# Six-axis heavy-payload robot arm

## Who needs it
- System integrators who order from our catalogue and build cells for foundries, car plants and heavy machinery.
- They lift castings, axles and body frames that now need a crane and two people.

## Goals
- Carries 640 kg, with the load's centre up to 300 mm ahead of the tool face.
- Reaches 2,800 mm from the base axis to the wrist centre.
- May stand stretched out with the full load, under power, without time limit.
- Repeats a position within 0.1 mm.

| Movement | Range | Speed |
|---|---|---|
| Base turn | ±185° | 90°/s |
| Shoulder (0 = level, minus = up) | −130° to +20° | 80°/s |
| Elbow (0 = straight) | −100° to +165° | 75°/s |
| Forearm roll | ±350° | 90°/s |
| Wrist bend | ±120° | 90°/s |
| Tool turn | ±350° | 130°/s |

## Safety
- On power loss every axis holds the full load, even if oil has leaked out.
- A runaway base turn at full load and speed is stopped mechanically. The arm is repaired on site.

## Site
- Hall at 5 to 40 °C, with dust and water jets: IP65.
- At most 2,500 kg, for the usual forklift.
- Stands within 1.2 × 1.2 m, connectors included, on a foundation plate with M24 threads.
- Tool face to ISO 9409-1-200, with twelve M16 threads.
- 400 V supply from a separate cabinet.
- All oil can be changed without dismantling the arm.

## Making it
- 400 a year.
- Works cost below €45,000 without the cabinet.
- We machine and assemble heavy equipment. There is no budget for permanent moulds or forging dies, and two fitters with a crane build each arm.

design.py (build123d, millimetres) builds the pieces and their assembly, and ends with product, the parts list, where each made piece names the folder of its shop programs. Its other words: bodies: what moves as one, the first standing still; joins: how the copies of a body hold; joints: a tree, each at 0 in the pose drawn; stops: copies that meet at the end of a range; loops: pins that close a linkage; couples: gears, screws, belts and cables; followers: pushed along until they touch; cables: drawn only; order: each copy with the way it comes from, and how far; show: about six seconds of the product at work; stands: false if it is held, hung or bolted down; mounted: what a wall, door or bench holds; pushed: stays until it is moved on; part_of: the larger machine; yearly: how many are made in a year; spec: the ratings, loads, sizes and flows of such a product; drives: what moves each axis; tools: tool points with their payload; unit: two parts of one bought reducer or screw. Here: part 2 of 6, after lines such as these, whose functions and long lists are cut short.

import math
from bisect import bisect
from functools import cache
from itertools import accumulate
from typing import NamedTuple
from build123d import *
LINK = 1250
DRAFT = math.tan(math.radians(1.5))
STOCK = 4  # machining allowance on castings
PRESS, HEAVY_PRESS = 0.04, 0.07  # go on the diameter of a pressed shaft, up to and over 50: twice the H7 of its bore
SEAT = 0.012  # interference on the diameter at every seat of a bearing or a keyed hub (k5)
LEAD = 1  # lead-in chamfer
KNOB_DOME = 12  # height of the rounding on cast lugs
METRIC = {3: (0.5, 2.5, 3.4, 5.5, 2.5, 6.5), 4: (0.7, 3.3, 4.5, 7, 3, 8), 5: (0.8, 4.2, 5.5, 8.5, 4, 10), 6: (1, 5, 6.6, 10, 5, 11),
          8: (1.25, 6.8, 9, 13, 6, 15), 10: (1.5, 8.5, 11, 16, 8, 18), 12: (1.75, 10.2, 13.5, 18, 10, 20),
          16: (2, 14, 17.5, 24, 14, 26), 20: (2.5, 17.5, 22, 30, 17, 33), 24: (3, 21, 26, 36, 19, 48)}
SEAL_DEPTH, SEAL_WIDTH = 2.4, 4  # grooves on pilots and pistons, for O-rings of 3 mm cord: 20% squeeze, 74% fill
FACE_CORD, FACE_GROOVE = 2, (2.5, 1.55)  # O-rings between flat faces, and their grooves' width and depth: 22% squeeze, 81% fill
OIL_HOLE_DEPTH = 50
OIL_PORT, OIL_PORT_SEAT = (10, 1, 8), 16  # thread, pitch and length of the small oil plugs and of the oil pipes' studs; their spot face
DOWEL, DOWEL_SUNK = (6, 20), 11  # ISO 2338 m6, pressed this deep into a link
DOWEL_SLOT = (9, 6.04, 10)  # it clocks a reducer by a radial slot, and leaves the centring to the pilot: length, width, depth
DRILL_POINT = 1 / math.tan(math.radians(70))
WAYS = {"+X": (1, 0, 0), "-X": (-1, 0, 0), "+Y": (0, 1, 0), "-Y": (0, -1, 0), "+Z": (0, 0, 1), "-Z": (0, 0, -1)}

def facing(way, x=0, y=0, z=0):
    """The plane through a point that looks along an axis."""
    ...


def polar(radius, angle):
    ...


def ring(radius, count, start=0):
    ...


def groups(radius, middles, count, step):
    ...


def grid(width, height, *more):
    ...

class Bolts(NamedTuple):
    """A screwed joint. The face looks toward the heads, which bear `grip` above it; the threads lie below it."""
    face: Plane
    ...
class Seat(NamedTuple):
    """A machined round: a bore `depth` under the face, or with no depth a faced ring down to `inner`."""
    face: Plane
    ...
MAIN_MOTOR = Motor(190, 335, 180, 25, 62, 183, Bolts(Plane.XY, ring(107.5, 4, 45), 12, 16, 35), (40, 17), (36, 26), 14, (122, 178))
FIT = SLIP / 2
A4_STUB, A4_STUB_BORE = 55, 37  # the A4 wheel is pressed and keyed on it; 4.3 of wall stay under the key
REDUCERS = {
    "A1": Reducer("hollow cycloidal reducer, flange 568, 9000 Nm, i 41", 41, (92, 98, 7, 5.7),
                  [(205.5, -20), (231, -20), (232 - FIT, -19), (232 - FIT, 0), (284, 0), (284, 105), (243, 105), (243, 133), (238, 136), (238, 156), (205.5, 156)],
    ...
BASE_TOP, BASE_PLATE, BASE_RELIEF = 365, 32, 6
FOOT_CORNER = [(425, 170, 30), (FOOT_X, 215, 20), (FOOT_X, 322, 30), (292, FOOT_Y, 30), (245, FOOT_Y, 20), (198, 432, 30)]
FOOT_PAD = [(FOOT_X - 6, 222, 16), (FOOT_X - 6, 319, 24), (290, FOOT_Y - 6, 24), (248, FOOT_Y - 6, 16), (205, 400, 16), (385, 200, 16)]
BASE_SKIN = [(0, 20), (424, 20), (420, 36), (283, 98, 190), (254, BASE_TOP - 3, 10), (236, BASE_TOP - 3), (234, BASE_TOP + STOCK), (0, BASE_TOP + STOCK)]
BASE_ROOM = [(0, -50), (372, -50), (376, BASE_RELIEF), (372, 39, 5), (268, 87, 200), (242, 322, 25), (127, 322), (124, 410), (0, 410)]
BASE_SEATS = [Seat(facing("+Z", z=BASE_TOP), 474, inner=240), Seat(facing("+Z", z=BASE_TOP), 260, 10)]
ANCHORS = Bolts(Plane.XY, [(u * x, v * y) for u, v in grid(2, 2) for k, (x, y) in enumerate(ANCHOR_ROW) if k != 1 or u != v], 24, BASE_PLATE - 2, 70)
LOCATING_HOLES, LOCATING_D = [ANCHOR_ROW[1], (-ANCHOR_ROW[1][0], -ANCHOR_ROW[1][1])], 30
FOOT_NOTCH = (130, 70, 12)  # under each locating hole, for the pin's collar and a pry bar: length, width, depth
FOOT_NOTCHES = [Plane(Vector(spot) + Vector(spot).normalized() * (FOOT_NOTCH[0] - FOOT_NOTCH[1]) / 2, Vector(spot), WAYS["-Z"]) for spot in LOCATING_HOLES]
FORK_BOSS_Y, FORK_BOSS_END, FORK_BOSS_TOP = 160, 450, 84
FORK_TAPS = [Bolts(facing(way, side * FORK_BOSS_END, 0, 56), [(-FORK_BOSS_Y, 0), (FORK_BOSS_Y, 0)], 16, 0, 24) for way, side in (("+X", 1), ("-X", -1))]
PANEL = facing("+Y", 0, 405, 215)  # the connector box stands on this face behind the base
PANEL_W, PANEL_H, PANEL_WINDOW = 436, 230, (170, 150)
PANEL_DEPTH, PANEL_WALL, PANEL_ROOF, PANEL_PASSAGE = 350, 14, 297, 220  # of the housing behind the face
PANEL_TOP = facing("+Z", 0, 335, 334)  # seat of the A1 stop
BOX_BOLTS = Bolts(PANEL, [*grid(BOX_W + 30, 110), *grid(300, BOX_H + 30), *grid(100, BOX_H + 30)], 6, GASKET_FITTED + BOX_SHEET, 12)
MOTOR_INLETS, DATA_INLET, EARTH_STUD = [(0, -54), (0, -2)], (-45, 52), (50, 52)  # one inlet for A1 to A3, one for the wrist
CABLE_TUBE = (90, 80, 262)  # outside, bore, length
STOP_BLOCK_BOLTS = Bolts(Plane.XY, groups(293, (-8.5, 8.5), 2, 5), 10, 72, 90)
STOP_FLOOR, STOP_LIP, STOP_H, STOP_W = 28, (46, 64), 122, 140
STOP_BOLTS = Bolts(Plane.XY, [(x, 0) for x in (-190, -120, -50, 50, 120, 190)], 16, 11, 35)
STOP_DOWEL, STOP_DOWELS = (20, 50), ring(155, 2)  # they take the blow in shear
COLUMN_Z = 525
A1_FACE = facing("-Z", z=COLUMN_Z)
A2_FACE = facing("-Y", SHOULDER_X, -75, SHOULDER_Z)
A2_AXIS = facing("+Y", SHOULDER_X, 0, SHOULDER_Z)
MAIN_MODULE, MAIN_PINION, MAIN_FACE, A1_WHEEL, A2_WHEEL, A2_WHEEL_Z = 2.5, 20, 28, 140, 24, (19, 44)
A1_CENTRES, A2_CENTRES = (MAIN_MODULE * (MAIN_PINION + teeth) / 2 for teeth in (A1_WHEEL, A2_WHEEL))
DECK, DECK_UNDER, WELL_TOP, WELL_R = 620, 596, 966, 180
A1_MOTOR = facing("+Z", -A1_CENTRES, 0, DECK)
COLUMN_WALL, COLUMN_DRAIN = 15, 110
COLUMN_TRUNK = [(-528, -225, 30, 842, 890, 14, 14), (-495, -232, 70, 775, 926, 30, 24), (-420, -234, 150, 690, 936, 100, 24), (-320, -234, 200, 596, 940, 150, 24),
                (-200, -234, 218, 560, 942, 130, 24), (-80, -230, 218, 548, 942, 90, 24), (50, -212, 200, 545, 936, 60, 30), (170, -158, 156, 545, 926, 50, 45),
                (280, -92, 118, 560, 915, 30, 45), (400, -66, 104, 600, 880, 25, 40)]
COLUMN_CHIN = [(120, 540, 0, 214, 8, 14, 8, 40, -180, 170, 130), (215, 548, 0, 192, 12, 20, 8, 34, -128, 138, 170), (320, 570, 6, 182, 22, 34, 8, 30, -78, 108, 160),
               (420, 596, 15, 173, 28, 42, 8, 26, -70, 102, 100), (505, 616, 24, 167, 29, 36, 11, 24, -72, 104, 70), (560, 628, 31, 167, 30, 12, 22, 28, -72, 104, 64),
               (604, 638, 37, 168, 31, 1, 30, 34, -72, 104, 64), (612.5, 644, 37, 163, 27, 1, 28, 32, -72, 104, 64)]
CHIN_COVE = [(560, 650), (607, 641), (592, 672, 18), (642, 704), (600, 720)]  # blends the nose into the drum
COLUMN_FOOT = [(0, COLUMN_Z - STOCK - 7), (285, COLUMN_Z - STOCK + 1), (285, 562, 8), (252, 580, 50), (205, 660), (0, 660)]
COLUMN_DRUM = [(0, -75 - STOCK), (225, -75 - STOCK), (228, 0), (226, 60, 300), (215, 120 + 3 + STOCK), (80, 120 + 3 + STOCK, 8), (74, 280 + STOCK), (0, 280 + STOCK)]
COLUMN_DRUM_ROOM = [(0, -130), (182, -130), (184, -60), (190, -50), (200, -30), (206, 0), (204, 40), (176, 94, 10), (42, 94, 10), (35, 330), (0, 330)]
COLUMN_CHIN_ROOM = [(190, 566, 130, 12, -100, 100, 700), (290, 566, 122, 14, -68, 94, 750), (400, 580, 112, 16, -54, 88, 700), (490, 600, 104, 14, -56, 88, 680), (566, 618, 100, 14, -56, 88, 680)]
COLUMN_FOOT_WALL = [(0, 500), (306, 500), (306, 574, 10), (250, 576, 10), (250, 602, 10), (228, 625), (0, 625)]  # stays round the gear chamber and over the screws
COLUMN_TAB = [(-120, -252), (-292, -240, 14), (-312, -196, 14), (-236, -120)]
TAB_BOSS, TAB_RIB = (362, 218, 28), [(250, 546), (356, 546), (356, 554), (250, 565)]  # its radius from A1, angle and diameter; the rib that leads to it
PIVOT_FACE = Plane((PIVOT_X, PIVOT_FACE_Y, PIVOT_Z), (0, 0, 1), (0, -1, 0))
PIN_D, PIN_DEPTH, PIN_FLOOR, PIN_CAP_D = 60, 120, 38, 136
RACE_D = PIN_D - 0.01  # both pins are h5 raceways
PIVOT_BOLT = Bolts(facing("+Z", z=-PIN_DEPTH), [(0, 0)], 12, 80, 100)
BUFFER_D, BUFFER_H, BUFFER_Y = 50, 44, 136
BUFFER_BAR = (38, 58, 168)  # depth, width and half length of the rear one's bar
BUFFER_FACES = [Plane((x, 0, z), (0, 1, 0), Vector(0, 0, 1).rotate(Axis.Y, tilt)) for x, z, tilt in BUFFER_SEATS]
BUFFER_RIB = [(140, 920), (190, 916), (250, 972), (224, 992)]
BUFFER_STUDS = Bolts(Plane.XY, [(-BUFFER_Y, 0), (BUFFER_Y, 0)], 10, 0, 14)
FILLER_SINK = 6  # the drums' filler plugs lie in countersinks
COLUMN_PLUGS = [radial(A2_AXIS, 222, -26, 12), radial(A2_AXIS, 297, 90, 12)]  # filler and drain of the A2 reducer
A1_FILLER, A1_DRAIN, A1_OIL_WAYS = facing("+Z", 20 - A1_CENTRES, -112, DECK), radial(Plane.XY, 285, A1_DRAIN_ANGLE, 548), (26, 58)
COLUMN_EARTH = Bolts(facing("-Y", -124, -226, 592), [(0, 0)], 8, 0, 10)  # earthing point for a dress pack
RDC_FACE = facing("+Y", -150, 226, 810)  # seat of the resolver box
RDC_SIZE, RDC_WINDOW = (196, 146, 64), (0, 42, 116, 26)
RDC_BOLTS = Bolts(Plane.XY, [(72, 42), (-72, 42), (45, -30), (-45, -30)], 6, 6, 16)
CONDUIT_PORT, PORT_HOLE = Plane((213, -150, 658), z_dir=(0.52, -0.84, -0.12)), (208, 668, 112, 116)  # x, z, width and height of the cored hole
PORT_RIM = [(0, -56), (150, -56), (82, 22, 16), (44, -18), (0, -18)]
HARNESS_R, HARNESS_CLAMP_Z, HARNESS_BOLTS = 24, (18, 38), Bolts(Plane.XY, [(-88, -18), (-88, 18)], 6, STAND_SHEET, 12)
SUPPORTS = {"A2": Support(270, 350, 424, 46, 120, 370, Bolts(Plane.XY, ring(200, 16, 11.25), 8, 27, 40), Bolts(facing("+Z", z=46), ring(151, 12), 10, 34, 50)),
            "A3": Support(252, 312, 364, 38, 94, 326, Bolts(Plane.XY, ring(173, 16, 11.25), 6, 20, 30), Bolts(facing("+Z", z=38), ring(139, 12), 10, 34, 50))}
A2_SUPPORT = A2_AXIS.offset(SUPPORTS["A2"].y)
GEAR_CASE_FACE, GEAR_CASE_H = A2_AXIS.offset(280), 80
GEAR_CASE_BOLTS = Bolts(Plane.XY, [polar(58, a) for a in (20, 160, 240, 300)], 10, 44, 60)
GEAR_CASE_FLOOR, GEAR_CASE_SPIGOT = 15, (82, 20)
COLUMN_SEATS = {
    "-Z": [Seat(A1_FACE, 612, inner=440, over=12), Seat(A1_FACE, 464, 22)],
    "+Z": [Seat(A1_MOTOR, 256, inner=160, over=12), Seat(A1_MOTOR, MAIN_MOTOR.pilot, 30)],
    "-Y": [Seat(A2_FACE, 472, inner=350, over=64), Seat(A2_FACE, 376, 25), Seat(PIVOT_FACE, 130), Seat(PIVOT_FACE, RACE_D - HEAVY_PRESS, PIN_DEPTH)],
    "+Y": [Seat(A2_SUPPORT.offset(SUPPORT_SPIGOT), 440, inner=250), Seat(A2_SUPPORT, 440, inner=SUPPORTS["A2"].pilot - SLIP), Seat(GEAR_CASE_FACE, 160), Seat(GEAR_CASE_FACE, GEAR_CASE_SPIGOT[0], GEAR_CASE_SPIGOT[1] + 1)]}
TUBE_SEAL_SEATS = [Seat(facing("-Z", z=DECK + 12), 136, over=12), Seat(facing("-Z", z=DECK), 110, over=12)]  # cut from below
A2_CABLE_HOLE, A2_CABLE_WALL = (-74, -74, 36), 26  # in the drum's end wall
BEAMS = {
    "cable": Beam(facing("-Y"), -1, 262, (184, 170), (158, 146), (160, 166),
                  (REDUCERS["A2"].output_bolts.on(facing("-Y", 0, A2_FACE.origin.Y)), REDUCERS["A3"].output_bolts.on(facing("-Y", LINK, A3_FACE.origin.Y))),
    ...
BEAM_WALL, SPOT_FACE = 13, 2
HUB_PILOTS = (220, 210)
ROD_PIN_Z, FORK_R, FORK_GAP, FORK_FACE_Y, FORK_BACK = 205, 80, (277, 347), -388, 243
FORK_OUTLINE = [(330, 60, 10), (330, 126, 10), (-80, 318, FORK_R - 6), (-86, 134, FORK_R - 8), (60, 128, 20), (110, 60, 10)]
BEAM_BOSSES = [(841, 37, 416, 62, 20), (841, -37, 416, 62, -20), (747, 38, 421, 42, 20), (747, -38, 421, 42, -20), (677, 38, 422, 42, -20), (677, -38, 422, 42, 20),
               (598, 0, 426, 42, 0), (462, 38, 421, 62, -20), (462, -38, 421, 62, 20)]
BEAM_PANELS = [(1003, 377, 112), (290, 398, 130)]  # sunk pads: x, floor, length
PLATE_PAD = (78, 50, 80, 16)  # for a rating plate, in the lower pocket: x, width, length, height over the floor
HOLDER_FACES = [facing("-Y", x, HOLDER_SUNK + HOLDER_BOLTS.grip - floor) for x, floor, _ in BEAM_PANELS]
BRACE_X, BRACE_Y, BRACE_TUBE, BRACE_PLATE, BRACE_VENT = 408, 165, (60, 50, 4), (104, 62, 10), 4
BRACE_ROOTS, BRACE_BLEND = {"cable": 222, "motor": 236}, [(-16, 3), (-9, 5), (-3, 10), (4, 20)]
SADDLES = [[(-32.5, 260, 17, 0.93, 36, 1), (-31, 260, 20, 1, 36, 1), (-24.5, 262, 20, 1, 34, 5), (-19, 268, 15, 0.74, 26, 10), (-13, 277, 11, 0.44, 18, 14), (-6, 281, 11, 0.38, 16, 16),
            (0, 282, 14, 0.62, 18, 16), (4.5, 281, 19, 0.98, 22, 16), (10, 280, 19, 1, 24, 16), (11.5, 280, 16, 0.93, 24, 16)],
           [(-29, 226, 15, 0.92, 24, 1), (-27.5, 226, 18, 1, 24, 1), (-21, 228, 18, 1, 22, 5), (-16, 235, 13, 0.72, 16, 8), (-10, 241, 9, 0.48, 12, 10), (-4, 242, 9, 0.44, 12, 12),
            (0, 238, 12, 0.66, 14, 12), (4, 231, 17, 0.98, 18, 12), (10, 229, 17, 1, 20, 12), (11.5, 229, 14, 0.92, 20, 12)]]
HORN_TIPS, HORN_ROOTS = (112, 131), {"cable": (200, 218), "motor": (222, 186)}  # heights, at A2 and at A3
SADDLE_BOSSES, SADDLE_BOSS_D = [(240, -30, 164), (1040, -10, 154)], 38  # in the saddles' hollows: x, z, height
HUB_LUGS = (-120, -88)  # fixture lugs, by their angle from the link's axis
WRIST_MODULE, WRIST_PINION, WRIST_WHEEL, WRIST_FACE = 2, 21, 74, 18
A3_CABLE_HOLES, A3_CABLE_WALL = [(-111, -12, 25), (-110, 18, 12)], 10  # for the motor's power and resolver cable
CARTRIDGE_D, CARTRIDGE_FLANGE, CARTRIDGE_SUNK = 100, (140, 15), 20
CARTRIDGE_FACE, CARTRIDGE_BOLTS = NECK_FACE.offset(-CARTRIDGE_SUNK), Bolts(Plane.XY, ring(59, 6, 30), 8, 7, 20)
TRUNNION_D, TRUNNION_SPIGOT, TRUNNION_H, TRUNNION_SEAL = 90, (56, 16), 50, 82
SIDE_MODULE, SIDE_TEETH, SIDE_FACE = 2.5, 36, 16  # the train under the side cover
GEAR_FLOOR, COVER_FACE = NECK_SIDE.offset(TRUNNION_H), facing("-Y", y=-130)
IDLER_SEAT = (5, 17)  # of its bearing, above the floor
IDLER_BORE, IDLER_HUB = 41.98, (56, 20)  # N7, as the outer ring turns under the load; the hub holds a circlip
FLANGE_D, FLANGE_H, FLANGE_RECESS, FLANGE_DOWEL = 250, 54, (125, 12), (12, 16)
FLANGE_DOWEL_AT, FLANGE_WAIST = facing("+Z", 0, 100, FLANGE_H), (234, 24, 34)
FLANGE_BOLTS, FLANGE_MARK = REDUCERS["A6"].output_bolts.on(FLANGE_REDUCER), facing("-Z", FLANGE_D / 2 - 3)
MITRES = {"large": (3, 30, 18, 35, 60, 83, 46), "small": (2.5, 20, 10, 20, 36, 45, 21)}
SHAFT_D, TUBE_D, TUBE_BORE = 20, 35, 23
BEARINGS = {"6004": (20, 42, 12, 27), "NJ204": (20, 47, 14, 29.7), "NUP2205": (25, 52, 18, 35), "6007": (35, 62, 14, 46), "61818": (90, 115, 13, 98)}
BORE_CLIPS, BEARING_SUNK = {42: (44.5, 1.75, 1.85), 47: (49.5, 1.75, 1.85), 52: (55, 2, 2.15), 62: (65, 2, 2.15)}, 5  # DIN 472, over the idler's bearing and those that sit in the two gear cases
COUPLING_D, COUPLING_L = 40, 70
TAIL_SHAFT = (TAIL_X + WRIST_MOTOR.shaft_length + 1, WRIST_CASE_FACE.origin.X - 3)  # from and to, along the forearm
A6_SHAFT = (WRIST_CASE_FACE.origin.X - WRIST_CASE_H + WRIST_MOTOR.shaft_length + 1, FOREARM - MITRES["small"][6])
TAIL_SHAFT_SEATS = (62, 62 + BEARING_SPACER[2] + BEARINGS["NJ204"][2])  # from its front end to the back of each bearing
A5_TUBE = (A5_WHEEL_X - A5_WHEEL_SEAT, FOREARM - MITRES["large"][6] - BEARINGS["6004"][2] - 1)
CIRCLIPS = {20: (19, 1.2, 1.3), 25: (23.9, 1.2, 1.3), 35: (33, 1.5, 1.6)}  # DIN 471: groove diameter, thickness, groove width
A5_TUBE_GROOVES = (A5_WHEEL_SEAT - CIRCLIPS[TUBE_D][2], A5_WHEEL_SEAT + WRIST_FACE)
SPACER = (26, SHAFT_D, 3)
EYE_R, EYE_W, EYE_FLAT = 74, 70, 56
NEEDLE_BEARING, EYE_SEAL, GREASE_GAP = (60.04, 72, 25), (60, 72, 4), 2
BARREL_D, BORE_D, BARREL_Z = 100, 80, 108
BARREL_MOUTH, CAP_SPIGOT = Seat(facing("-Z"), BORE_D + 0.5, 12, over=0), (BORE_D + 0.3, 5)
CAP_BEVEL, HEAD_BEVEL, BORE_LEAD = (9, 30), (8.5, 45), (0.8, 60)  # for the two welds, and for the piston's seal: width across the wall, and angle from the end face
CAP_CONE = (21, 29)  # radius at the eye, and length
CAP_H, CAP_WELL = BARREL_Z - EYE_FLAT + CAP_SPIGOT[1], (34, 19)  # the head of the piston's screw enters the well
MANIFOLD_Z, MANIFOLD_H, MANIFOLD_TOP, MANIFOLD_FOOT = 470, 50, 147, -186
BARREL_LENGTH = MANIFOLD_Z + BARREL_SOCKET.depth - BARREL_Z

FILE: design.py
BLEED_PORTS = [facing("-X", -16.5, y, MANIFOLD_H / 2) for y in (72, -74)]  # the oil ways are bled at plugs in the manifold's side
GREASE_PORT, GREASE_DEPTH = Bolts(facing("+Y", y=EYE_R), [(0, 0)], 6, 0, 5.5), 42
GLAND_H, GLAND_R, GLAND_FLANGE, GLAND_SPIGOT = 50, 63, 32, 16
GLAND_D = BORE_D + 2  # the piston's seal passes the oil ways clear on its way in
# Piston and rod run on guide strips (ISO 10766) and sliding seals (ISO 7425), and their metal stands clear. Grooves: depth, width; then where they begin
GUIDE_GROOVE, SLIDING_GROOVE, METAL_GAP = (2.5, 9.7), (5.5, 4.2), 0.2
PISTON_GUIDES, PISTON_SEAL, PISTON_O_RING = (-9, 21), 9, -9
GLAND_GUIDES, GLAND_SEALS, GLAND_O_RING = (-12, 29), (6, 20), -11
WIPER_GROOVE, WIPER_Z = (40, 38, 5), 43  # ISO 6195 A: groove, mouth, width; where it begins
GLAND_BOLTS = Bolts(Plane.XY, groups(51, (0, 180), 4, 36), 10, 21, 35)
ROD_D, ROD_LENGTH, PISTON_H, PISTON_SOCKET = 32, 528, 50, 14
ROD_EYE_R, ROD_EYE_W, ROD_EYE_FOOT = 54, 60, 76
ROD_GREASE_PORT = GREASE_PORT._replace(face=facing("-Y", y=-ROD_EYE_R))
# A spanner on the rod's flats holds it while the piston's screw and the eye are tightened to 540 Nm, or 180 kN: across, from, to
ROD_FLATS = (27, ROD_LENGTH - 64, ROD_LENGTH - 44)
PISTON_BOLT = Bolts(Plane.XY, [(0, 0)], 20, PISTON_H - PISTON_SOCKET, 60)
ROD_STUD = Bolts(Plane.XY, [(0, 0)], 20, 0, 25)
# The bellows is clipped to the gland and to the rod. Its folds measure 580 laid flat, and 380 at the front limit: length, number, and their inner and outer radius
BOOT_LENGTH, BOOT_FOLDS, BOOT_RADII, BOOT_CUFF, BOOT_WALL = 110, 10, (23, 52), 14, 3
BOOT_CLIPS = {"Boot clip": (2 * GLAND_R, GLAND_FLANGE - GLAND_H - BOOT_CUFF), "Rod clip": (ROD_D, BOOT_LENGTH - 11)}  # what each grips, and where

# ---------------------------------------------------------------- resolver board and plugs

BOARD, BOARD_Y, STANDOFF = (150, 72, 1.6), -18, 12
BOARD_SOCKETS = [(-60 + 20 * k, 18) for k in range(7)]
BOARD_BOLTS = Bolts(Plane.XY, [*grid(140, 62), *ring(31, 2, 90)], 3, BOARD[2], 6)
RDC_FLOOR, RDC_ROOM, RDC_FLAT = RDC_BOLTS.grip, grid(171, 121, 12), grid(166, 116, 10)  # its cast room at the rim, and the milled floor
STANDOFF_STUDS = Bolts(facing("+Z", 0, BOARD_Y, RDC_FLOOR), BOARD_BOLTS.spots, 3, 0, 5.5)
RDC_LID_BOLTS = Bolts(Plane.XY, [*grid(180, 130), *ring(68, 2, 90)], 4, 2, 10)
RDC_SEAL = grid(176, 126, 14)  # way of the lid's O-ring
RDC_ENTRIES = [(0.8 * x, RDC_WINDOW[1]) for x, _ in BOARD_SOCKETS]
CONDUIT_D = 54
POWER_D, WRIST_POWER_D, SIGNAL_D, EARTH_D = 18, 11, 5, 7
GROMMET_HOLES = {("A3", 0): (0, -7, POWER_D), ("A3", 1): (-12, 4, SIGNAL_D), ("A6", 0): (2, 10, WRIST_POWER_D), ("A6", 1): (12, 3, SIGNAL_D)}
BUSH_HOLES = {A2_CABLE_HOLE[2]: [(-4, 4, POWER_D), (7, -7, SIGNAL_D)], **{hole[2]: [(0, 0, d)] for hole, d in zip(A3_CABLE_HOLES, (POWER_D, SIGNAL_D))}}
# where the six motor cables, the data cable and the earth wire pass from the connector box into the base
PANEL_CABLES = [*[(x + 24 * k, y, d) for (x, y), d, row in zip(MOTOR_INLETS, (POWER_D, WRIST_POWER_D), ((-1, 1, 0), (-1, 0, 1))) for k in row], (*DATA_INLET, SIGNAL_D), (*EARTH_STUD, EARTH_D)]
# The conduit ends in a closed fitting. Its hollow leg leads to the foot, and the sleeve branches off toward the forearm
CLAMP_RING, CLAMP_WALL = Plane((-12, 58, 68), z_dir=(0.85, 0.25, -0.45)), 3  # from the foot
CLAMP_LEG = [Plane((0, 0, 1)), Plane((0, 5, 16), z_dir=(0, 0.5, 0.87)), Plane((0, 22, 36), z_dir=(0, 0.72, 0.69)), Plane((-6, 52, 60), z_dir=(-0.2, 0.78, 0.6))]
CLAMP_BRANCH = Plane((-10, 40, 42), z_dir=(-0.66, 0.52, -0.54))

# ---------------------------------------------------------------- turned pieces: (radius, z), then a fillet's radius or, negative, a chamfer

A1_WHEEL_FACE, A1_WHEEL_W = facing("-Z", z=-34), 19.5
A1_WHEEL_BORE = Seat(facing("-Z"), 110, A1_WHEEL_W + 0.5, over=0)
A1_WHEEL_BOLTS = Bolts(Plane.XY, ring(72, 8), 8, A1_WHEEL_W, 30)
GRIP, SNUG = PRESS / 2, SEAT / 2
MAIN_HUB, WRIST_HUB = 40, 34


def tip_radius(module, teeth):
    return module * (teeth + 2) / 2


def gear_blank(module, teeth, face, bore, hub=0, length=0):
    r, tip = bore / 2, tip_radius(module, teeth)
    return [(r, 0, -0.5), (tip, 0, -0.5), (tip, face, -0.5), *([(hub / 2, face), (hub / 2, length, -0.5)] if hub else []), (r, length or face, -0.5)]


def set_screw(hub, bore, z):
    """Its thread runs through the hub's wall, opposite the keyway."""
    return Bolts(facing("-X", -hub / 2, 0, z), [(0, 0)], 6, 0, (hub - bore) / 2 + 1)


SET_SCREWS = {"coupling": set_screw(COUPLING_D, SHAFT_D, COUPLING_L / 4), "main pinion": set_screw(MAIN_HUB, MAIN_MOTOR.shaft, 44), "wrist pinion": set_screw(WRIST_HUB, SHAFT_D, 31),
              **{size: set_screw(hub, bore, 6.5 - back) for size, (*_, bore, hub, back, _) in MITRES.items()}}


def grooved(r, floor, z, width):
    return [(r, z), (floor, z), (floor, z + width), (r, z + width)]


def bevelled(r, z, bevel, across, along):
    """The corner (r, z), cut back the ways `across` and `along`: first on its end face, then on its round one."""
    width, angle = bevel
    return [(r + across * width, z), (r, z + along * width * math.tan(math.radians(angle)))]


def housings(r, datum, way, guides, seals):
    """Grooves for guide strips and sliding seals, measured outward (1) or inward (-1) from the face that they run on."""
    grooves = sorted([(z, *GUIDE_GROOVE) for z in guides] + [(z, *SLIDING_GROOVE) for z in seals])
    return [corner for z, depth, width in grooves for corner in grooved(r, datum + way * depth, z, width)]


def drive_shaft(span):
    """Ground bar, whose h6 is the seat of its bearings, its gear and its coupling."""
    length = span[1] - span[0]
    return [(0, 0), (SHAFT_D / 2, 0, -LEAD), (SHAFT_D / 2, length, -LEAD), (0, length)]


A5_TUBE_L, TAIL_SHAFT_L = A5_TUBE[1] - A5_TUBE[0], TAIL_SHAFT[1] - TAIL_SHAFT[0]
CARTRIDGE_L = -CARTRIDGE_FACE.origin.X - MITRES["large"][5] - 1
CROSS_SHAFT_L = -GEAR_FLOOR.origin.Y + 3 + SIDE_FACE - MITRES["small"][6]  # from its head to its circlip
SHOULDER_SHAFT_END = A2_FACE.origin.Y + 116 - GEAR_CASE_FACE.origin.Y
SHOULDER_SEAT = (GEAR_CASE_FLOOR - BEARING_SUNK - BEARINGS["NUP2205"][2], GEAR_CASE_FLOOR - BEARING_SUNK)
IDLER_SHOULDER, IDLER_GROOVE = (z - SPACER[2] for z in IDLER_SEAT)
TAIL_SHAFT_GROOVE = TAIL_SHAFT_L - TAIL_SHAFT_SEATS[1] - CIRCLIPS[SHAFT_D][2]
FLANGE_SKIRT = FLANGE_BOLTS.face.origin.Z
TURNED = {
    "cable tube": [(CABLE_TUBE[1] / 2, 0, -1), ((CABLE_TUBE[0] + HEAVY_PRESS) / 2, 0, -1), ((CABLE_TUBE[0] + HEAVY_PRESS) / 2, CABLE_TUBE[2], -2), (CABLE_TUBE[1] / 2, CABLE_TUBE[2], -1)],
    "main pinion": gear_blank(MAIN_MODULE, MAIN_PINION, MAIN_FACE, MAIN_MOTOR.shaft, MAIN_HUB, MAIN_MOTOR.shaft_length - 6),
    "shoulder shaft": [(0, SHOULDER_SHAFT_END), (12.5, SHOULDER_SHAFT_END, -1),
                       *grooved(12.5, CIRCLIPS[25][0] / 2, SHOULDER_SEAT[0] - CIRCLIPS[25][2], CIRCLIPS[25][2]), (12.5, SHOULDER_SEAT[1]), (15.5, SHOULDER_SEAT[1]), (15.5, A2_WHEEL_Z[0]),
                       *[(tip_radius(MAIN_MODULE, A2_WHEEL), z, -0.5) for z in A2_WHEEL_Z], (0, A2_WHEEL_Z[1])],
    "wrist pinion": gear_blank(WRIST_MODULE, WRIST_PINION, WRIST_FACE, SHAFT_D - SEAT, WRIST_HUB, 2 * WRIST_FACE + 4),
    "A4 wheel": gear_blank(WRIST_MODULE, WRIST_WHEEL, WRIST_FACE, A4_STUB),
    "A5 wheel": gear_blank(WRIST_MODULE, WRIST_WHEEL, WRIST_FACE, TUBE_D),
    "side gear": gear_blank(SIDE_MODULE, SIDE_TEETH, SIDE_FACE, SHAFT_D),
    "idler": [(19, 0, -0.5), *gear_blank(SIDE_MODULE, SIDE_TEETH, SIDE_FACE, IDLER_BORE, *IDLER_HUB)[1:], *reversed(grooved(IDLER_BORE / 2, BORE_CLIPS[42][0] / 2, IDLER_GROOVE, BORE_CLIPS[42][2])),
              (IDLER_BORE / 2, IDLER_SHOULDER), (19, IDLER_SHOULDER)],
    "connecting shaft": [*drive_shaft(TAIL_SHAFT)[:2], *grooved(SHAFT_D / 2, CIRCLIPS[SHAFT_D][0] / 2, TAIL_SHAFT_GROOVE, CIRCLIPS[SHAFT_D][2]), *drive_shaft(TAIL_SHAFT)[2:]],
    "A6 shaft": drive_shaft(A6_SHAFT),
    "A5 tube": [(TUBE_BORE / 2, 0), (TUBE_D / 2, 0, -0.3), *[corner for z in A5_TUBE_GROOVES for corner in grooved(TUBE_D / 2, CIRCLIPS[TUBE_D][0] / 2, z, CIRCLIPS[TUBE_D][2])],
                (TUBE_D / 2, A5_TUBE_L, -0.3), (TUBE_BORE / 2, A5_TUBE_L)],
    "coupling": [(SHAFT_D / 2, 0, -1), (COUPLING_D / 2, 0, -1), (COUPLING_D / 2, COUPLING_L, -1), (SHAFT_D / 2, COUPLING_L, -1)],
    "cartridge": [(31, -CARTRIDGE_L, -1), (42, -CARTRIDGE_L, -2), (42, -40), (CARTRIDGE_D / 2 - FIT, -30), (CARTRIDGE_D / 2 - FIT, 0), (CARTRIDGE_FLANGE[0] / 2 - 1, 0),
                  (CARTRIDGE_FLANGE[0] / 2 - 1, CARTRIDGE_FLANGE[1], -0.5), (31, CARTRIDGE_FLANGE[1], -1), (31, CARTRIDGE_FLANGE[1] - 14), (28, CARTRIDGE_FLANGE[1] - 14),
                  (28, 14 - CARTRIDGE_L), (31, 14 - CARTRIDGE_L)],
    "trunnion": [(21, -TRUNNION_SPIGOT[1], -0.5), (TRUNNION_SPIGOT[0] / 2 - FIT, -TRUNNION_SPIGOT[1], -1), (TRUNNION_SPIGOT[0] / 2 - FIT, 0), (TRUNNION_D / 2 + SNUG, 0, -0.5), (TRUNNION_D / 2 + SNUG, TRUNNION_H, -1),
                 (21, TRUNNION_H, -0.5), (21, TRUNNION_H - 12), (18, TRUNNION_H - 12), (18, 12 - TRUNNION_SPIGOT[1]), (21, 12 - TRUNNION_SPIGOT[1])],
    "cross shaft": [(0, -4), (12, -4, -0.5), (12, 0), (10, 0), *grooved(10, 9.5, CROSS_SHAFT_L, 1.3), (10, CROSS_SHAFT_L + 4, -1), (0, CROSS_SHAFT_L + 4)],
    "idler pin": [(0, -24), (10 + GRIP, -24, -1), (10 + GRIP, 0), (13, 0), (13, IDLER_SEAT[0]), (10, IDLER_SEAT[0]), *grooved(10, 9.5, IDLER_SEAT[1], 1.3), (10, 21, -1), (0, 21)],
    "tool flange": [(0, FLANGE_SKIRT), (100, FLANGE_SKIRT), (100, 0, -1), (FLANGE_D / 2 - 3, 0, -2), (FLANGE_D / 2 - 3, FLANGE_WAIST[1]),
                    *[(FLANGE_WAIST[0] / 2, z) for z in FLANGE_WAIST[1:]], (FLANGE_D / 2, FLANGE_WAIST[2]),
                    (FLANGE_D / 2, FLANGE_H, -2), (FLANGE_RECESS[0] / 2, FLANGE_H, -1), (FLANGE_RECESS[0] / 2, FLANGE_H - FLANGE_RECESS[1]), (0, FLANGE_H - FLANGE_RECESS[1])],
    "pivot pin": [(0, -PIN_DEPTH), (RACE_D / 2, -PIN_DEPTH, -2), (RACE_D / 2, EYE_W + 1.5, -1), (0, EYE_W + 1.5)],
    "rod pin": [(0, FORK_FACE_Y + FORK_BACK + 4), (RACE_D / 2, FORK_FACE_Y + FORK_BACK + 4, -2), (RACE_D / 2, 0, -1), (0, 0)],
    "rear eye": [(NEEDLE_BEARING[1] / 2, -EYE_W / 2, -1), (EYE_R, -EYE_W / 2, 5), (EYE_R, EYE_W / 2, 5), (NEEDLE_BEARING[1] / 2, EYE_W / 2, -1)],
    "barrel cap": [(0, 0), (CAP_CONE[0], 0), (BARREL_D / 2, CAP_CONE[1]), *reversed(bevelled(BARREL_D / 2, BARREL_Z - EYE_FLAT, CAP_BEVEL, -1, -1)),
                   (CAP_SPIGOT[0] / 2, BARREL_Z - EYE_FLAT), (CAP_SPIGOT[0] / 2, CAP_H, -1), (0, CAP_H)],
    "gland": [(ROD_D / 2 + METAL_GAP, -GLAND_SPIGOT, -1), (GLAND_D / 2 - FIT, -GLAND_SPIGOT, -1), *grooved(GLAND_D / 2 - FIT, GLAND_D / 2 - SEAL_DEPTH, GLAND_O_RING, SEAL_WIDTH),
              (GLAND_D / 2 - FIT, 0), (GLAND_R, 0, -1), (GLAND_R, GLAND_FLANGE, -1), (38, GLAND_FLANGE), (38, GLAND_H, -1),
              (WIPER_GROOVE[1] / 2, GLAND_H, -0.5), *grooved(WIPER_GROOVE[1] / 2, WIPER_GROOVE[0] / 2, WIPER_Z, WIPER_GROOVE[2])[:0:-1],
              (ROD_D / 2 + METAL_GAP, WIPER_Z), *reversed(housings(ROD_D / 2 + METAL_GAP, ROD_D / 2, 1, GLAND_GUIDES, GLAND_SEALS))],
    "piston rod": [(0, 0), (ROD_D / 2 - FIT, 0, -LEAD), (ROD_D / 2 - FIT, ROD_LENGTH, -LEAD), (0, ROD_LENGTH)],
    "piston": [(11, 0), (ROD_D / 2, 0), *reversed(grooved(ROD_D / 2, ROD_D / 2 + SEAL_DEPTH, PISTON_O_RING, SEAL_WIDTH)), (ROD_D / 2, -PISTON_SOCKET, -0.5), (BORE_D / 2 - METAL_GAP, -PISTON_SOCKET, -2),
               *housings(BORE_D / 2 - METAL_GAP, BORE_D / 2, -1, PISTON_GUIDES, [PISTON_SEAL]), (BORE_D / 2 - METAL_GAP, PISTON_BOLT.grip, -2), (11, PISTON_BOLT.grip)],
    "barrel": [(BARREL_MOUTH.d / 2, 0), *bevelled(BARREL_D / 2, 0, CAP_BEVEL, -1, 1), *reversed(bevelled(BARREL_D / 2, BARREL_LENGTH, HEAD_BEVEL, -1, -1)),
               (BORE_D / 2, BARREL_LENGTH), (BORE_D / 2, BARREL_MOUTH.depth), (BARREL_MOUTH.d / 2, BARREL_MOUTH.depth)],
}


# ================================================================ features

def rounded(corners):
    """A face through corners (u, v) or (u, v, radius); a negative radius is a chamfer."""
    points = [Vector(*corner[:2]) for corner in corners]
    runs = []
    for k, corner in enumerate(corners):
        here = points[k]
        if len(corner) == 2:
            runs.append([here])
            continue
        back, on = (points[k - 1] - here).normalized(), (points[(k + 1) % len(points)] - here).normalized()
        if corner[2] < 0:
            runs.append([here - back * corner[2], here - on * corner[2]])
            continue
        half = math.radians(back.get_angle(on)) / 2
        reach = corner[2] / math.tan(half)
        runs.append([here + back * reach, here + (back + on).normalized() * corner[2] * (1 / math.sin(half) - 1), here + on * reach])
    edges = []
    for run, following in zip(runs, runs[1:] + runs[:1]):
        if len(run) > 1:
            edges.append(Edge.make_three_point_arc(*run) if len(run) == 3 else Edge.make_line(*run))
        edges.append(Edge.make_line(run[-1], following[0]))
    return Face(Wire(edges))


def shifted(corners, u=0, v=0):
    return [(corner[0] + u, corner[1] + v, *corner[2:]) for corner in corners]


def inset(corners, by):
    """The same outline, smaller all round."""
    points = [Vector(*corner[:2]) for corner in corners]
    turn = math.copysign(1, sum(a.cross(b).Z for a, b in zip(points, points[1:] + points[:1])))
    out = []
    for k, corner in enumerate(corners):
        come, go = (points[k] - points[k - 1]).normalized(), (points[(k + 1) % len(points)] - points[k]).normalized()
        moved = points[k] + Vector(0, 0, turn).cross(come + go) * (by / (1 + come.dot(go)))
        out.append((moved.X, moved.Y, *[max(radius - by * math.copysign(1, turn * come.cross(go).Z), 1) for radius in corner[2:]]))
    return out


def spun(outline, plane=Plane.XY):
    """An outline of (radius, height), revolved about the plane's normal."""
    side = Plane(plane.origin, plane.x_dir, -plane.y_dir)
    return Solid.revolve(side * rounded(outline), 360, Axis(plane.origin, plane.z_dir))


def sleeve(outside, bore, z0, z1, plane=Plane.XY):
    return spun([(bore / 2, z0), (outside / 2, z0), (outside / 2, z1), (bore / 2, z1)], plane)


def prism(corners, z0, z1, plane=Plane.XY):
    return Solid.extrude(plane.offset(z0) * rounded(corners), plane.z_dir * (z1 - z0))


def slot(length, width, z0, z1, plane=Plane.XY):
    return Solid.extrude(plane.offset(z0) * stadium(length, width), plane.z_dir * (z1 - z0))


def stadium(length, width):
    with BuildSketch(mode=Mode.PRIVATE) as sketch:
        SlotOverall(length, width)
    return sketch.face()


def smoothed(corners):
    """Corners (u, v, share) get the radius that takes this share of their shorter leg."""
    out = []
    for k, (u, v, *share) in enumerate(corners):
        back, on = (Vector(*corners[i % len(corners)][:2]) - Vector(u, v) for i in (k - 1, k + 1))
        out.append((u, v, *[part * min(back.length, on.length) * math.tan(math.radians(back.get_angle(on)) / 2) for part in share]))
    return out


def conics(corners):
    """The edges of a section for a long loft; each arc is given as a conic, which keeps the loft's faces of low degree."""
    edges = []
    for edge in rounded(corners).edges():
        if edge.geom_type == GeomType.CIRCLE:
            half = edge.length / edge.radius / 2
            edge = Edge.make_bezier(edge @ 0, edge @ 0 + (edge % 0) * edge.radius * math.tan(half), edge @ 1, weights=[1, math.cos(half), 1])
        edges.append(edge)
    return edges


def folded(stations, parting, conic):
    """A smooth loft through (plane, way, outline) stations, `way` running from -1/2 to 1/2; toward its ends they fold back from the parting, for draft."""
    hinge, sections = Axis((parting, 0, 0), (0, 1, 0)), []
    for plane, way, corners in stations:
        fold, edges = math.degrees(DRAFT) * math.sin(math.pi * way), conics(corners) if conic else rounded(corners).edges()
        sections.append([[plane * edge.rotate(hinge, side * fold) for edge in edges if side * (edge.center().X - parting) > 0] for side in (1, -1)])
    ends = [Face(Wire(half).close()) for half in sections[0] + sections[-1] if half]
    return Solid(Shell([*Shell.make_loft([Wire(one + other) for one, other in sections]).faces(), *ends])).fix()


def faired(levels, plane, parting=0, conic=False):
    """A smooth loft through (height, outline) levels."""
    first, last = levels[0][0], levels[-1][0]
    return folded([(plane.offset(height), (height - (first + last) / 2) / (last - first), corners) for height, corners in levels], parting, conic)


def bent(stations, parting=0, conic=False):
    """A smooth loft along a curve in the side view, through (x, z, slope of the curve, outline); outlines are in y and square to the curve."""
    planes = [Plane((x, 0, z), (0, 1, 0), Vector(1, 0, 0).rotate(Axis.Y, -slope)) for x, z, slope, _ in stations]
    return folded([(plane, k / (len(planes) - 1) - 0.5, station[-1]) for k, (plane, station) in enumerate(zip(planes, stations))], parting, conic)


def stacked(levels, plane=Plane.XY, ruled=True, conic=False):
    """A loft through (height, outline) levels."""
    return Solid.make_loft([plane.offset(height) * (Wire(conics(corners)) if conic else rounded(corners).outer_wire()) for height, corners in levels], ruled)


def drafted(corners, z0, z1, plane=Plane.XY, parting=None, edge=0, slope=DRAFT):
    """A cast pad that has its outline at the parting (z0 if none is given) and leans in from there; `edge` breaks its free ends."""
    parting = z0 if parting is None else parting
    levels = [(parting, corners)]
    for end in {z0, z1} - {parting}:
        way, lean = math.copysign(1, end - parting), abs(end - parting) * slope
        steps = ((edge, 0), (0.3 * edge, 0.3 * edge), (0, edge)) if edge else ((0, 0),)
        levels += [(end - way * short, inset(corners, lean + more)) for short, more in steps]
    return stacked(sorted(levels), plane)


def flange(r, z0, z1, plane, pull):
    """A cast disc that stands on edge in the mould; its faces lean in from z0 and z1 at the parting."""
    return sleeve(2 * r, 0, z0 - 1, z1 + 1, plane) & drafted(shifted(grid(z1 - z0, 3 * r), (z0 + z1) / 2), -r - 1, r + 1, Plane(plane.origin, plane.z_dir, WAYS[pull]), 0)


def beyond(face):
    """What lies past the stock on a face that stands on edge in the mould, with the pull along its X."""
    ridge, eave = STOCK + 1.8, STOCK + 1.8 - 200 * math.tan(math.radians(1.2))
    return prism([(0, ridge), (200, eave), (200, 30), (-200, 30), (-200, eave)], -200, 200, Plane(face.origin, face.x_dir, -face.y_dir))

def evenly(rows, count):
    """Rows at even steps, on curves that pass through the given ones and never overshoot them."""
    steps = [math.hypot(b[0] - a[0], max(abs(v - u) for u, v in zip(a[1:], b[1:]))) for a, b in zip(rows, rows[1:])]
    rates = [[(v - u) / h for u, v in zip(a, b)] for a, b, h in zip(rows, rows[1:], steps)]
    slopes = [rates[0], *([2 * p * q / (p + q) if p * q > 0 else 0 for p, q in zip(a, b)] for a, b in zip(rates, rates[1:])), rates[-1]]
    run, out = [0, *accumulate(steps)], []
    for i in range(count):
        s = run[-1] * i / (count - 1)
        k = min(bisect(run, s), len(steps)) - 1
        t, h = (s - run[k]) / steps[k], steps[k]
        out.append([(1 + 2 * t) * (1 - t) ** 2 * a + t * (1 - t) ** 2 * h * p + t * t * (3 - 2 * t) * b + t * t * (t - 1) * h * q
                    for a, b, p, q in zip(rows[k], rows[k + 1], slopes[k], slopes[k + 1])])
    return out


def hull(rows, wall=0, plane=facing("+X"), count=14):
    """A smooth body along X through rounded sections that are highest at y = 0, the parting; with a wall, the room inside it."""
    levels = []
    for x, y0, y1, z0, z1, below, above in evenly(rows, count):
        y0, y1, z0, z1, below, above = y0 + wall, y1 - wall, z0 + wall, z1 - wall, max(below - wall, 6), max(above - wall, 6)
        levels.append((x, [(0, z0), (y1, z0 + y1 * DRAFT, below), (y1, z1 - y1 * DRAFT, above), (0, z1), (y0, z1 + y0 * DRAFT, above), (y0, z0 - y0 * DRAFT, below)]))
    return faired(levels, plane)


def knob(low, root, high, tip, plane):
    """A cast lug that flares toward its root and is domed at its tip."""
    levels, way = [], math.copysign(1, high - low)
    for short, less in (*((KNOB_DOME + (abs(high - low) - KNOB_DOME) * k / 4, 0) for k in (4, 3, 2, 1, 0)), (KNOB_DOME / 3, 2.5), (0, KNOB_DOME - 2)):
        flare = (short / abs(high - low)) ** 1.3
        corners = [(u + (x - u) * flare, v + (y - v) * flare) for (x, y), (u, v) in zip(root, tip)]
        levels.append((high - way * short, smoothed([(*corner, 0.4) for corner in inset(corners, less)])))
    return stacked(levels, plane, ruled=False)


def join(*solids):
    for solid in solids:
        add(solid, clean=False)


def cut(*tools):
    add([solid for tool in tools for solid in (tool if isinstance(tool, (list, tuple)) else [tool])], clean=False, mode=Mode.SUBTRACT)


def machined(seat):
    """What the cutter takes at a seat."""
    r = seat.d / 2
    if not seat.depth:
        return sleeve(seat.d, seat.inner, 0, seat.over, seat.face)
    return spun([(0, -seat.depth), (r, -seat.depth), (r, -LEAD), (r + LEAD, 0), (r + LEAD, seat.over + 0.5), (0, seat.over + 0.5)], seat.face)


def face_groove(face, bore):
    """For an O-ring of this bore."""
    width, depth = FACE_GROOVE
    return sleeve(bore + FACE_CORD + width, bore + FACE_CORD - width, -depth, 1, face)


def cord_groove(corners, z):
    """For an O-ring that follows an outline, in a face at height z."""
    width, depth = FACE_GROOVE
    return prism(inset(corners, -width / 2), z - depth, z + depth) - prism(inset(corners, width / 2), z - depth, z + depth)


def drilled(d, depth, plane=Plane.XY, over=3):
    return spun([(0, over), (d / 2, over), (d / 2, -depth), (0, -depth - d / 2 * DRILL_POINT)], plane)


def tapped(*joints):
    holes = []
    for bolts in joints:
        r, core = bolts.size / 2, bolts.core / 2
        hole = spun([(0, 2), (r, 2), (r, -bolts.thread), (core, -bolts.thread), (core, -bolts.drilled), (0, -bolts.drilled - core * DRILL_POINT)])
        holes += [place * hole for place in bolts.places()]
    return holes


def plug_hole(face):
    """The thread of an oil hole."""
    return Bolts(face, [(0, 0)], 16, 0, 10, 1.5)


def oil_port(face):
    """The thread for a small oil plug, or for an oil pipe."""
    size, pitch, length = OIL_PORT
    return Bolts(face, [(0, 0)], size, 0, length, pitch)


def dowel_seat(axis, half, plane=Plane.XY):
    """Where the dowel of a reducer's case (0) or carrier (1) meets its link; it looks out of the link, and its X is radial."""
    unit = REDUCERS[axis]
    face, (u, v) = (unit.case_bolts, unit.output_bolts)[half].on(plane).face, unit.dowels[half]
    return Plane(at(face, u, v, turn=math.degrees(math.atan2(v, u))).location * Rot(180 * half, 0, 0))


def dowel_hole(face):
    return drilled(DOWEL[0], DOWEL_SUNK + 1, face)


def dowel_slot(face):
    """What lies opposite, in the reducer."""
    length, width, depth = DOWEL_SLOT
    return slot(length, width, -1, depth, face)


def cleared(bolts, sunk=0):
    """Clearance holes, with counterbores or spot faces `sunk` high."""
    r, bore = METRIC[bolts.size][2] / 2, METRIC[bolts.size][5] / 2
    top = [(r, bolts.grip), (bore, bolts.grip), (bore, bolts.grip + sunk), (0, bolts.grip + sunk)] if sunk else [(r, bolts.grip + 1), (0, bolts.grip + 1)]
    hole = spun([(0, -1), (r, -1), *top])
    return [place * hole for place in bolts.places()]


def at(plane, u=0, v=0, height=0, turn=0):
    return Plane(plane.location * Pos(u, v, height) * Rot(0, 0, turn))


# ================================================================ castings

@cache
def base_skin():
    corner = FOOT_CORNER + [(-x, y, r) for x, y, r in reversed(FOOT_CORNER)]
    boss = [(300, -38, 5), (FORK_BOSS_END + 1, -38, 12), (FORK_BOSS_END + 1, 38, 12), (300, 38, 5)]
    crest = [(270, -12, 5), (FORK_BOSS_END - 5, -12, 8), (FORK_BOSS_END - 5, 12, 8), (270, 12, 5)]
    waist = [(272, -32, 5), (FORK_BOSS_END - 0.5, -32, 12), (FORK_BOSS_END - 0.5, 32, 12), (272, 32, 5)]
    with BuildPart() as skin:
        join(spun(BASE_SKIN))
        join(drafted(corner + [(-x, -y, r) for x, y, r in corner], BASE_RELIEF, BASE_PLATE, edge=4))
        for u, v in grid(2, 2):
            join(drafted([(u * x, v * y, r) for x, y, r in FOOT_PAD], BASE_RELIEF, -STOCK))
            # bosses for the fork-lift slots
            join(stacked([(z, [(u * x, y + v * FORK_BOSS_Y, r) for x, y, r in outline]) for z, outline in ((BASE_RELIEF, boss), (FORK_BOSS_TOP - 14, waist), (FORK_BOSS_TOP, crest))]))
        join(drafted(shifted(grid(PANEL_W + 30, PANEL_DEPTH, 22), 0, PANEL.origin.Y + 11 - PANEL_DEPTH / 2), 22, PANEL_TOP.origin.Z + STOCK, edge=3))
    return skin.part


@cache
def base_room():
    with BuildPart() as room:
        join(spun(BASE_ROOM))
        passage, housing = (drafted(shifted(grid(width, 230, 20), 0, PANEL.origin.Y - PANEL_WALL - 115), 40, PANEL_ROOF, edge=8) for width in (PANEL_PASSAGE, PANEL_W - 10))
        join(housing - (spun(BASE_SKIN) - passage))
        join(prism(grid(*PANEL_WINDOW, 20), -40, 16, PANEL))
    return room.part


def make_base():
    with BuildPart() as base:
        join(base_skin())
        cut(base_room())
        cut(prism(grid(1000, 1000), -10, 0), *map(machined, BASE_SEATS))
        cut(prism(shifted(grid(PANEL_W + 40, PANEL_H + 20), 0, -10), 0, 20, PANEL))
        cut(cleared(ANCHORS, 10), [sleeve(LOCATING_D, 0, -1, 40, at(Plane.XY, *spot)) for spot in LOCATING_HOLES])
        cut([slot(*FOOT_NOTCH[:2], -FOOT_NOTCH[2], 1, face) for face in FOOT_NOTCHES])
        cut(cleared(REDUCERS["A1"].output_bolts.on(A1_FACE), 10), tapped(BOX_BOLTS, *FORK_TAPS), dowel_hole(dowel_seat("A1", 1, A1_FACE)))
        cut(prism(grid(PANEL_W + 60, STOP_W + 6), 0, 10, PANEL_TOP), tapped(STOP_BOLTS.on(PANEL_TOP)))
        cut([sleeve(STOP_DOWEL[0], 0, -STOP_DOWEL[1] / 2 - 1, 1, at(PANEL_TOP, *spot)) for spot in STOP_DOWELS])
    return base.part


def boss(d, height, plane, crown=0):
    """A round cast boss whose top lies on the plane."""
    return spun([(0, -height), (d / 2 + height / 8, -height), (d / 2, -crown, 2), (0, 0)], plane)


SIDE_VIEW = facing("-Y")  # outlines in x and z, heights toward the cable side


def plug_pad(face, height):
    """The pad of a drain plug; it reaches to the parting."""
    x, y, z = face.origin
    return drafted(shifted(grid(32, height, 5), x, z + height / 2 - abs(y) * DRAFT), min(-y - 17, -6), max(17 - y, 6), SIDE_VIEW, 0, edge=3)


def countersink(face):
    return spun([(0, -8), (10 + FILLER_SINK, 2 + FILLER_SINK), (0, 2 + FILLER_SINK)], face)


def chin_section(half, belly, bevel, edge, corner, y0, y1, height):
    def side(way, y):
        return [(way * (half - bevel), half * DRAFT - belly, 0.47), (way * half, edge - 3, 0.2 + 0.27 * (edge - 8) / 22), (y + way * 12, corner, 0.68), (y, height)]

    return smoothed([(0, -belly), *side(1, y1), (0, height + 3), *side(-1, y0)[::-1]])


@cache
def column_skin():
    depth, width, reach = BUFFER_BAR
    with BuildPart() as skin:
        join(hull(COLUMN_TRUNK, count=20), spun(COLUMN_FOOT), spun(COLUMN_DRUM, A2_AXIS))
        join(bent([(x, z, slope, chin_section(*sizes)) for x, z, slope, *sizes in evenly(COLUMN_CHIN[:-1], 16) + COLUMN_CHIN[-1:]]))
        join(drafted(CHIN_COVE, -102, 74, SIDE_VIEW, 0, edge=6), spun(PORT_RIM, CONDUIT_PORT))
        # the rear buffers' bar, on its rib
        join(drafted(BUFFER_RIB, -96, 66, SIDE_VIEW, 0, edge=4))
        join(drafted(shifted(grid(depth, width, 12), STOCK + 3 - depth / 2), -reach, reach, Plane(BUFFER_FACES[1].origin, BUFFER_FACES[1].z_dir, (0, -1, 0)), 0, edge=6))
        # collar of the A1 motor's well
        join(spun([(0, 900), (WELL_R + 12, 900), (WELL_R + 12, WELL_TOP - 14), (WELL_R + 17, WELL_TOP - 10, 3), (WELL_R + 17, WELL_TOP - 2, 4), (WELL_R - 3, WELL_TOP + 3), (0, WELL_TOP + 3)], facing("+Z", -A1_CENTRES)))
        join(spun([(0, -70), (56, -70), (54, STOCK, 3), (0, STOCK)], PIVOT_FACE))
        join(drafted(grid(RDC_SIZE[0] + 10, RDC_SIZE[1] + 10, 16), -30, STOCK, RDC_FACE))
        # pad over the A1 stop block, lashing tab with its boss and rib, fixture lug and drain boss
        reach, angle, d = TAB_BOSS
        join(drafted(shifted(grid(50, 56, 3), 277, COLUMN_Z - STOCK + 26), -68, 68, SIDE_VIEW, 0) & sleeve(604, 0, COLUMN_Z - 20, DECK))
        join([spun([(0, 526), (d / 2, 526, 3), (d / 2, 557, 3), (0, 557)], at(Plane.XY, *polar(reach, angle))), prism(TAB_RIB, -6, 6, SIDE_VIEW.rotated((0, 0, angle)))])
        join(stacked([(530, inset(COLUMN_TAB, 4)), (534, COLUMN_TAB), (548, COLUMN_TAB), (552, inset(COLUMN_TAB, 4))]))
        join(drafted([(560, 1070), (628, 1050), (618, 1104, 6), (575, 1112, 6)], -34, 26, SIDE_VIEW, 0, edge=4))
        join(plug_pad(COLUMN_PLUGS[1], 24), boss(22, 36, COLUMN_EARTH.face))
    return skin.part


@cache
def column_room():
    rows = [(-506, -222, 52, 812, 912, 30, 24), (-470, -226, 85, 765, 928, 50, 24), (-410, -234, 150, 696, 936, 100, 24), (-325, -234, 196, 612, 940, 140, 24),
            *[(x, y0, y1, DECK + STOCK - COLUMN_WALL, z1, max(below - 40, 30), above) for x, y0, y1, _, z1, below, above in COLUMN_TRUNK[4:8]],
            (250, -66, 122, 625, 915, 30, 40), (400, -48, 100, 740, 876, 25, 30)]
    chin = [(x, [(-half, z, 5), (half, z, 5), (half, z + side, 5), (y1, z + side + 26, 20), (y1 - 4, roof), (y0 + 4, roof), (y0, z + side + 26, 20), (-half, z + side, 5)])
            for x, z, half, side, y0, y1, roof in COLUMN_CHIN_ROOM]
    with BuildPart() as room:
        join(hull(rows, COLUMN_WALL, count=20))
        cut(spun([(0, -PIN_DEPTH - PIN_FLOOR), (18, -PIN_DEPTH - PIN_FLOOR, 10), (52, -PIN_DEPTH - 10, 16), (56, 0), (0, 0)], PIVOT_FACE))
        join(spun(COLUMN_DRUM_ROOM, A2_AXIS))
        join(stacked(chin, facing("+X")) - spun(COLUMN_FOOT_WALL) - sleeve(452, 0, -200, 200, A2_AXIS) - sleeve(40, 0, -120, 0, COLUMN_PLUGS[1]))
        join(spun([(0, STOCK - PIN_DEPTH), (PIN_D / 2 - STOCK, STOCK - PIN_DEPTH), (PIN_D / 2 - STOCK - 4, 70), (0, 70)], PIVOT_FACE))
        join(spun([(0, 880), (WELL_R, 880), (WELL_R, WELL_TOP + 50), (0, WELL_TOP + 56)], facing("+Z", -A1_CENTRES)))
        # gear chamber under the deck, with the cored holes for the motor and the cable tube
        join(sleeve(MAIN_MOTOR.pilot - 2 * STOCK, 0, -32, 40, A1_MOTOR), sleeve(98, 0, DECK_UNDER - 8, DECK + 40))
        join(spun([(0, COLUMN_Z - 66), (228, COLUMN_Z - 60), (228, COLUMN_Z + 20), (234, COLUMN_Z + 26), (234, DECK_UNDER - 8), (222, DECK_UNDER), (0, DECK_UNDER)]))
        join(drafted(shifted(grid(*PORT_HOLE[2:], 54), *PORT_HOLE[:2]), 50, 290, SIDE_VIEW))
        join(drafted(shifted(grid(RDC_WINDOW[2] + 4, RDC_WINDOW[3] + 6, 14), *RDC_WINDOW[:2]), -50, 40, RDC_FACE))
    return room.part


def oil_holes(faces, depth=OIL_HOLE_DEPTH, thread=plug_hole):
    return [tapped(bolts)[0] + drilled(bolts.core, depth, bolts.face, 1) for bolts in map(thread, faces)]


COLUMN_DOWELS = [dowel_seat("A1", 0, A1_FACE), dowel_seat("A2", 0, A2_FACE)]


def make_column():
    with BuildPart() as column:
        join(column_skin())
        cut(column_room())
        cut(*[machined(seat) for seats in (*COLUMN_SEATS.values(), TUBE_SEAL_SEATS) for seat in seats])
        cut(prism(grid(RDC_SIZE[0] + 14, RDC_SIZE[1] + 14), 0, 8, RDC_FACE), [place * sleeve(BUFFER_D, 0, 0, 20) for face in BUFFER_FACES for place in BUFFER_STUDS.on(face).places()])
        cut(sleeve(A2_CABLE_HOLE[2], 0, -30, 12, at(A2_SUPPORT, *A2_CABLE_HOLE[:2])), oil_holes(COLUMN_PLUGS, COLUMN_DRAIN))
        cut([countersink(COLUMN_PLUGS[0]), *oil_holes([A1_FILLER], A1_OIL_WAYS[0]), *oil_holes([A1_DRAIN], A1_OIL_WAYS[1]), *map(dowel_hole, COLUMN_DOWELS)])
        cut(tapped(REDUCERS["A1"].case_bolts.on(A1_FACE), MAIN_MOTOR.bolts.on(A1_MOTOR), REDUCERS["A2"].case_bolts.on(A2_FACE), SUPPORTS["A2"].outer_bolts.on(A2_SUPPORT),
                   GEAR_CASE_BOLTS.on(GEAR_CASE_FACE), RDC_BOLTS.on(RDC_FACE), STOP_BLOCK_BOLTS.on(A1_FACE), *map(BUFFER_STUDS.on, BUFFER_FACES), HARNESS_BOLTS.on(facing("+Z", z=DECK)),
                   PIVOT_BOLT.on(PIVOT_FACE), COLUMN_EARTH))
    return column.part


def beam_rows(beam):
    """Its sections from tip to tip; at the ends they follow the hubs' circles."""
    ends = []
    for x, way, r, (inner, knee, outer, crown, tip) in zip((0, LINK), (-1, 1), beam.hubs, beam.hub_rows):
        arc = [polar(1, angle) for angle in (7, 18, 30, 45, 60, 75, 90)]
        ends.append([(x + way * r * c, r * s, inner, knee - 6 * c, (r - 9) * s, outer + (tip - outer) * c, 1 + crown * s * s) for c, s in arc])
    return [*ends[0], *beam.rows, *reversed(ends[1])]


def beam_section(beam, w, inner, knee, face, outer, crown):
    """Flanks that lean in from the parting, a bevel on each side of the outer face, and a crown on both faces."""
    edge, belly = min(9, w / 14), w / 30
    low, high = w - (beam.parting - inner) * DRAFT, w - (knee - beam.parting) * DRAFT
    half = [(inner, low, edge), (beam.parting, w), (knee, high, 1.2 * (knee - beam.parting)), (outer, face, edge)]
    corners = [(inner - belly, 0, 0.7 * low * low / belly), *half, (outer + crown, 0, 0.7 * face * face / crown), *[(c[0], -c[1], *c[2:]) for c in reversed(half)]]
    return [(beam.sign * c[0], *c[1:]) for c in corners]


def saddle(side, hub):
    beam, way, tip, root, stations = BEAMS[side], 1 - 2 * hub, HORN_TIPS[hub], HORN_ROOTS[side][hub], []
    for run, r, half, share, inward, outward in evenly([(angle * 4, r, half, share * 100, *more) for angle, r, half, share, *more in SADDLES[hub]], 30):
        rise, (x, z) = (root - tip) * share / 100, polar(r, run / 4)
        flanks = [[(root - rise, v * half, 0.47), (root - rise / 4, v * (half + rise / 30 + spread / 5), 0.5), (root + 6, v * (half + rise / 20 + spread + 2)), (250, v * (half + rise / 20 + spread + 3))]
                  for v, spread in ((way, inward), (-way, outward))]
        stations.append((hub * LINK + way * x, z, 90 + way * run / 4, smoothed([(beam.sign * height, *more) for height, *more in flanks[0][::-1] + flanks[1]])))
    return bent(stations, beam.sign * beam.parting, conic=True)


@cache
def beam_skin(side):
    beam = BEAMS[side]
    view = beam.view
    with BuildPart() as skin:
        join(faired([(x, beam_section(beam, *row)) for x, *row in evenly(beam_rows(beam), 44)], facing("+X"), beam.sign * beam.parting, conic=True))
        for x, r, face, angle in zip((0, LINK), beam.hubs, beam.faces, HUB_LUGS):
            lug = r + (10 if x and side == "motor" else -2)
            join([spun([(0, face - STOCK), (r - 9, face - STOCK), (r - 7, 215), (0, 215)], at(view, x)),
                  drafted(shifted(grid(50, 46, 7), lug), 220, beam.parting + 8, at(view, x, turn=-beam.sign * angle), beam.parting, edge=4)])
        for hub, (x, z, height) in enumerate(SADDLE_BOSSES):
            join(saddle(side, hub))
            join(spun([(0, height), (SADDLE_BOSS_D / 2, height, 4), (SADDLE_BOSS_D / 2 + 4, 246), (0, 246)], at(view, x, -beam.sign * z)))
        blend = [(BRACE_Y - STOCK, 0), *[(BRACE_ROOTS[side] + height, spread) for height, spread in BRACE_BLEND], (252, BRACE_BLEND[-1][1] + 1)]
        join(stacked([(height, inset(grid(*BRACE_PLATE[:2], 8), -spread)) for height, spread in blend], at(view, BRACE_X)))
        if side == "cable":
            join(drafted(FORK_OUTLINE, FORK_BACK, STOCK - FORK_FACE_Y, view, beam.parting, edge=8))
            join([drafted(grid(length + 8, 34, 12), top - 22, top, at(view, x, z, turn=slant), slope=0.2) for x, z, top, length, slant in BEAM_BOSSES])
            cut([drafted(grid(46, length, 7), floor, floor + 20, at(view, x), slope=-0.3) for x, floor, length in BEAM_PANELS])
            cut([spun([(0, 100), (d / 2 - 2, 100), (d / 2 - 14, floor - 12, 12), (0, floor - 12)], at(view, x)) for x, d, floor in zip((0, LINK), HUB_PILOTS, pocket_floors(beam))])
    return skin.part


def pocket_floors(beam):
    return [abs(bolts.face.origin.Y) + bolts.grip + SPOT_FACE for bolts in beam.bolts]


@cache
def beam_room(side):
    beam = BEAMS[side]
    levels = []
    for x, w, inner, knee, face, outer, crown in evenly(beam.rows, 14):
        w, inner, outer = min(w - BEAM_WALL - 1, 136 - x / 50), max(inner + BEAM_WALL, 216), outer - BEAM_WALL + crown / 4
        half = [(inner, w, 16), (min(knee, outer - 22), w, 20), (outer, min(face - BEAM_WALL, w - 24), 14)]
        levels.append((x, [(beam.sign * y, z, r) for y, z, r in half] + [(beam.sign * y, -z, r) for y, z, r in reversed(half)]))
    with BuildPart() as room:
        join(stacked(levels, facing("+X"), ruled=False, conic=True))
        for x, r, floor, support in zip((0, LINK), beam.pockets, pocket_floors(beam), SUPPORTS.values()):
            dish = [(0, floor + 4), (r - 60, floor + 14, 30), (r - 42, floor + 14, 4), (r - 39, floor)]
            eye = [(0, 80), (support.bore / 2 - 1, 80), (support.bore / 2 + 1, floor)]
            join(spun([*(dish if side == "cable" else eye), (r, floor, 5), (r + 2, beam.parting), (r - 2, 450), (0, 450)], at(beam.view, x)))
        if side == "cable":
            # the upper pocket's mouth runs out toward the shoulder
            join(drafted([(-20, 148, 30), (-176, 78, 98), (-176, -78, 98), (-20, -148, 30)], beam.parting, 440, at(beam.view, LINK)))
            cut([drafted(grid(30, 56, 8), 0, 24, face, slope=-0.2) for face in HOLDER_FACES])
            (x, *size, height), floor = PLATE_PAD, pocket_floors(beam)[0]
            cut(drafted(grid(*size, 6), floor, floor + height, at(beam.view, x)))
    return room.part


def fork_gap():
    """Lets the counterbalance's rod swing."""
    return prism([(150, 100), (175, 330), (-200, 330), (-200, 70), (-120, 70)], *FORK_GAP, SIDE_VIEW)
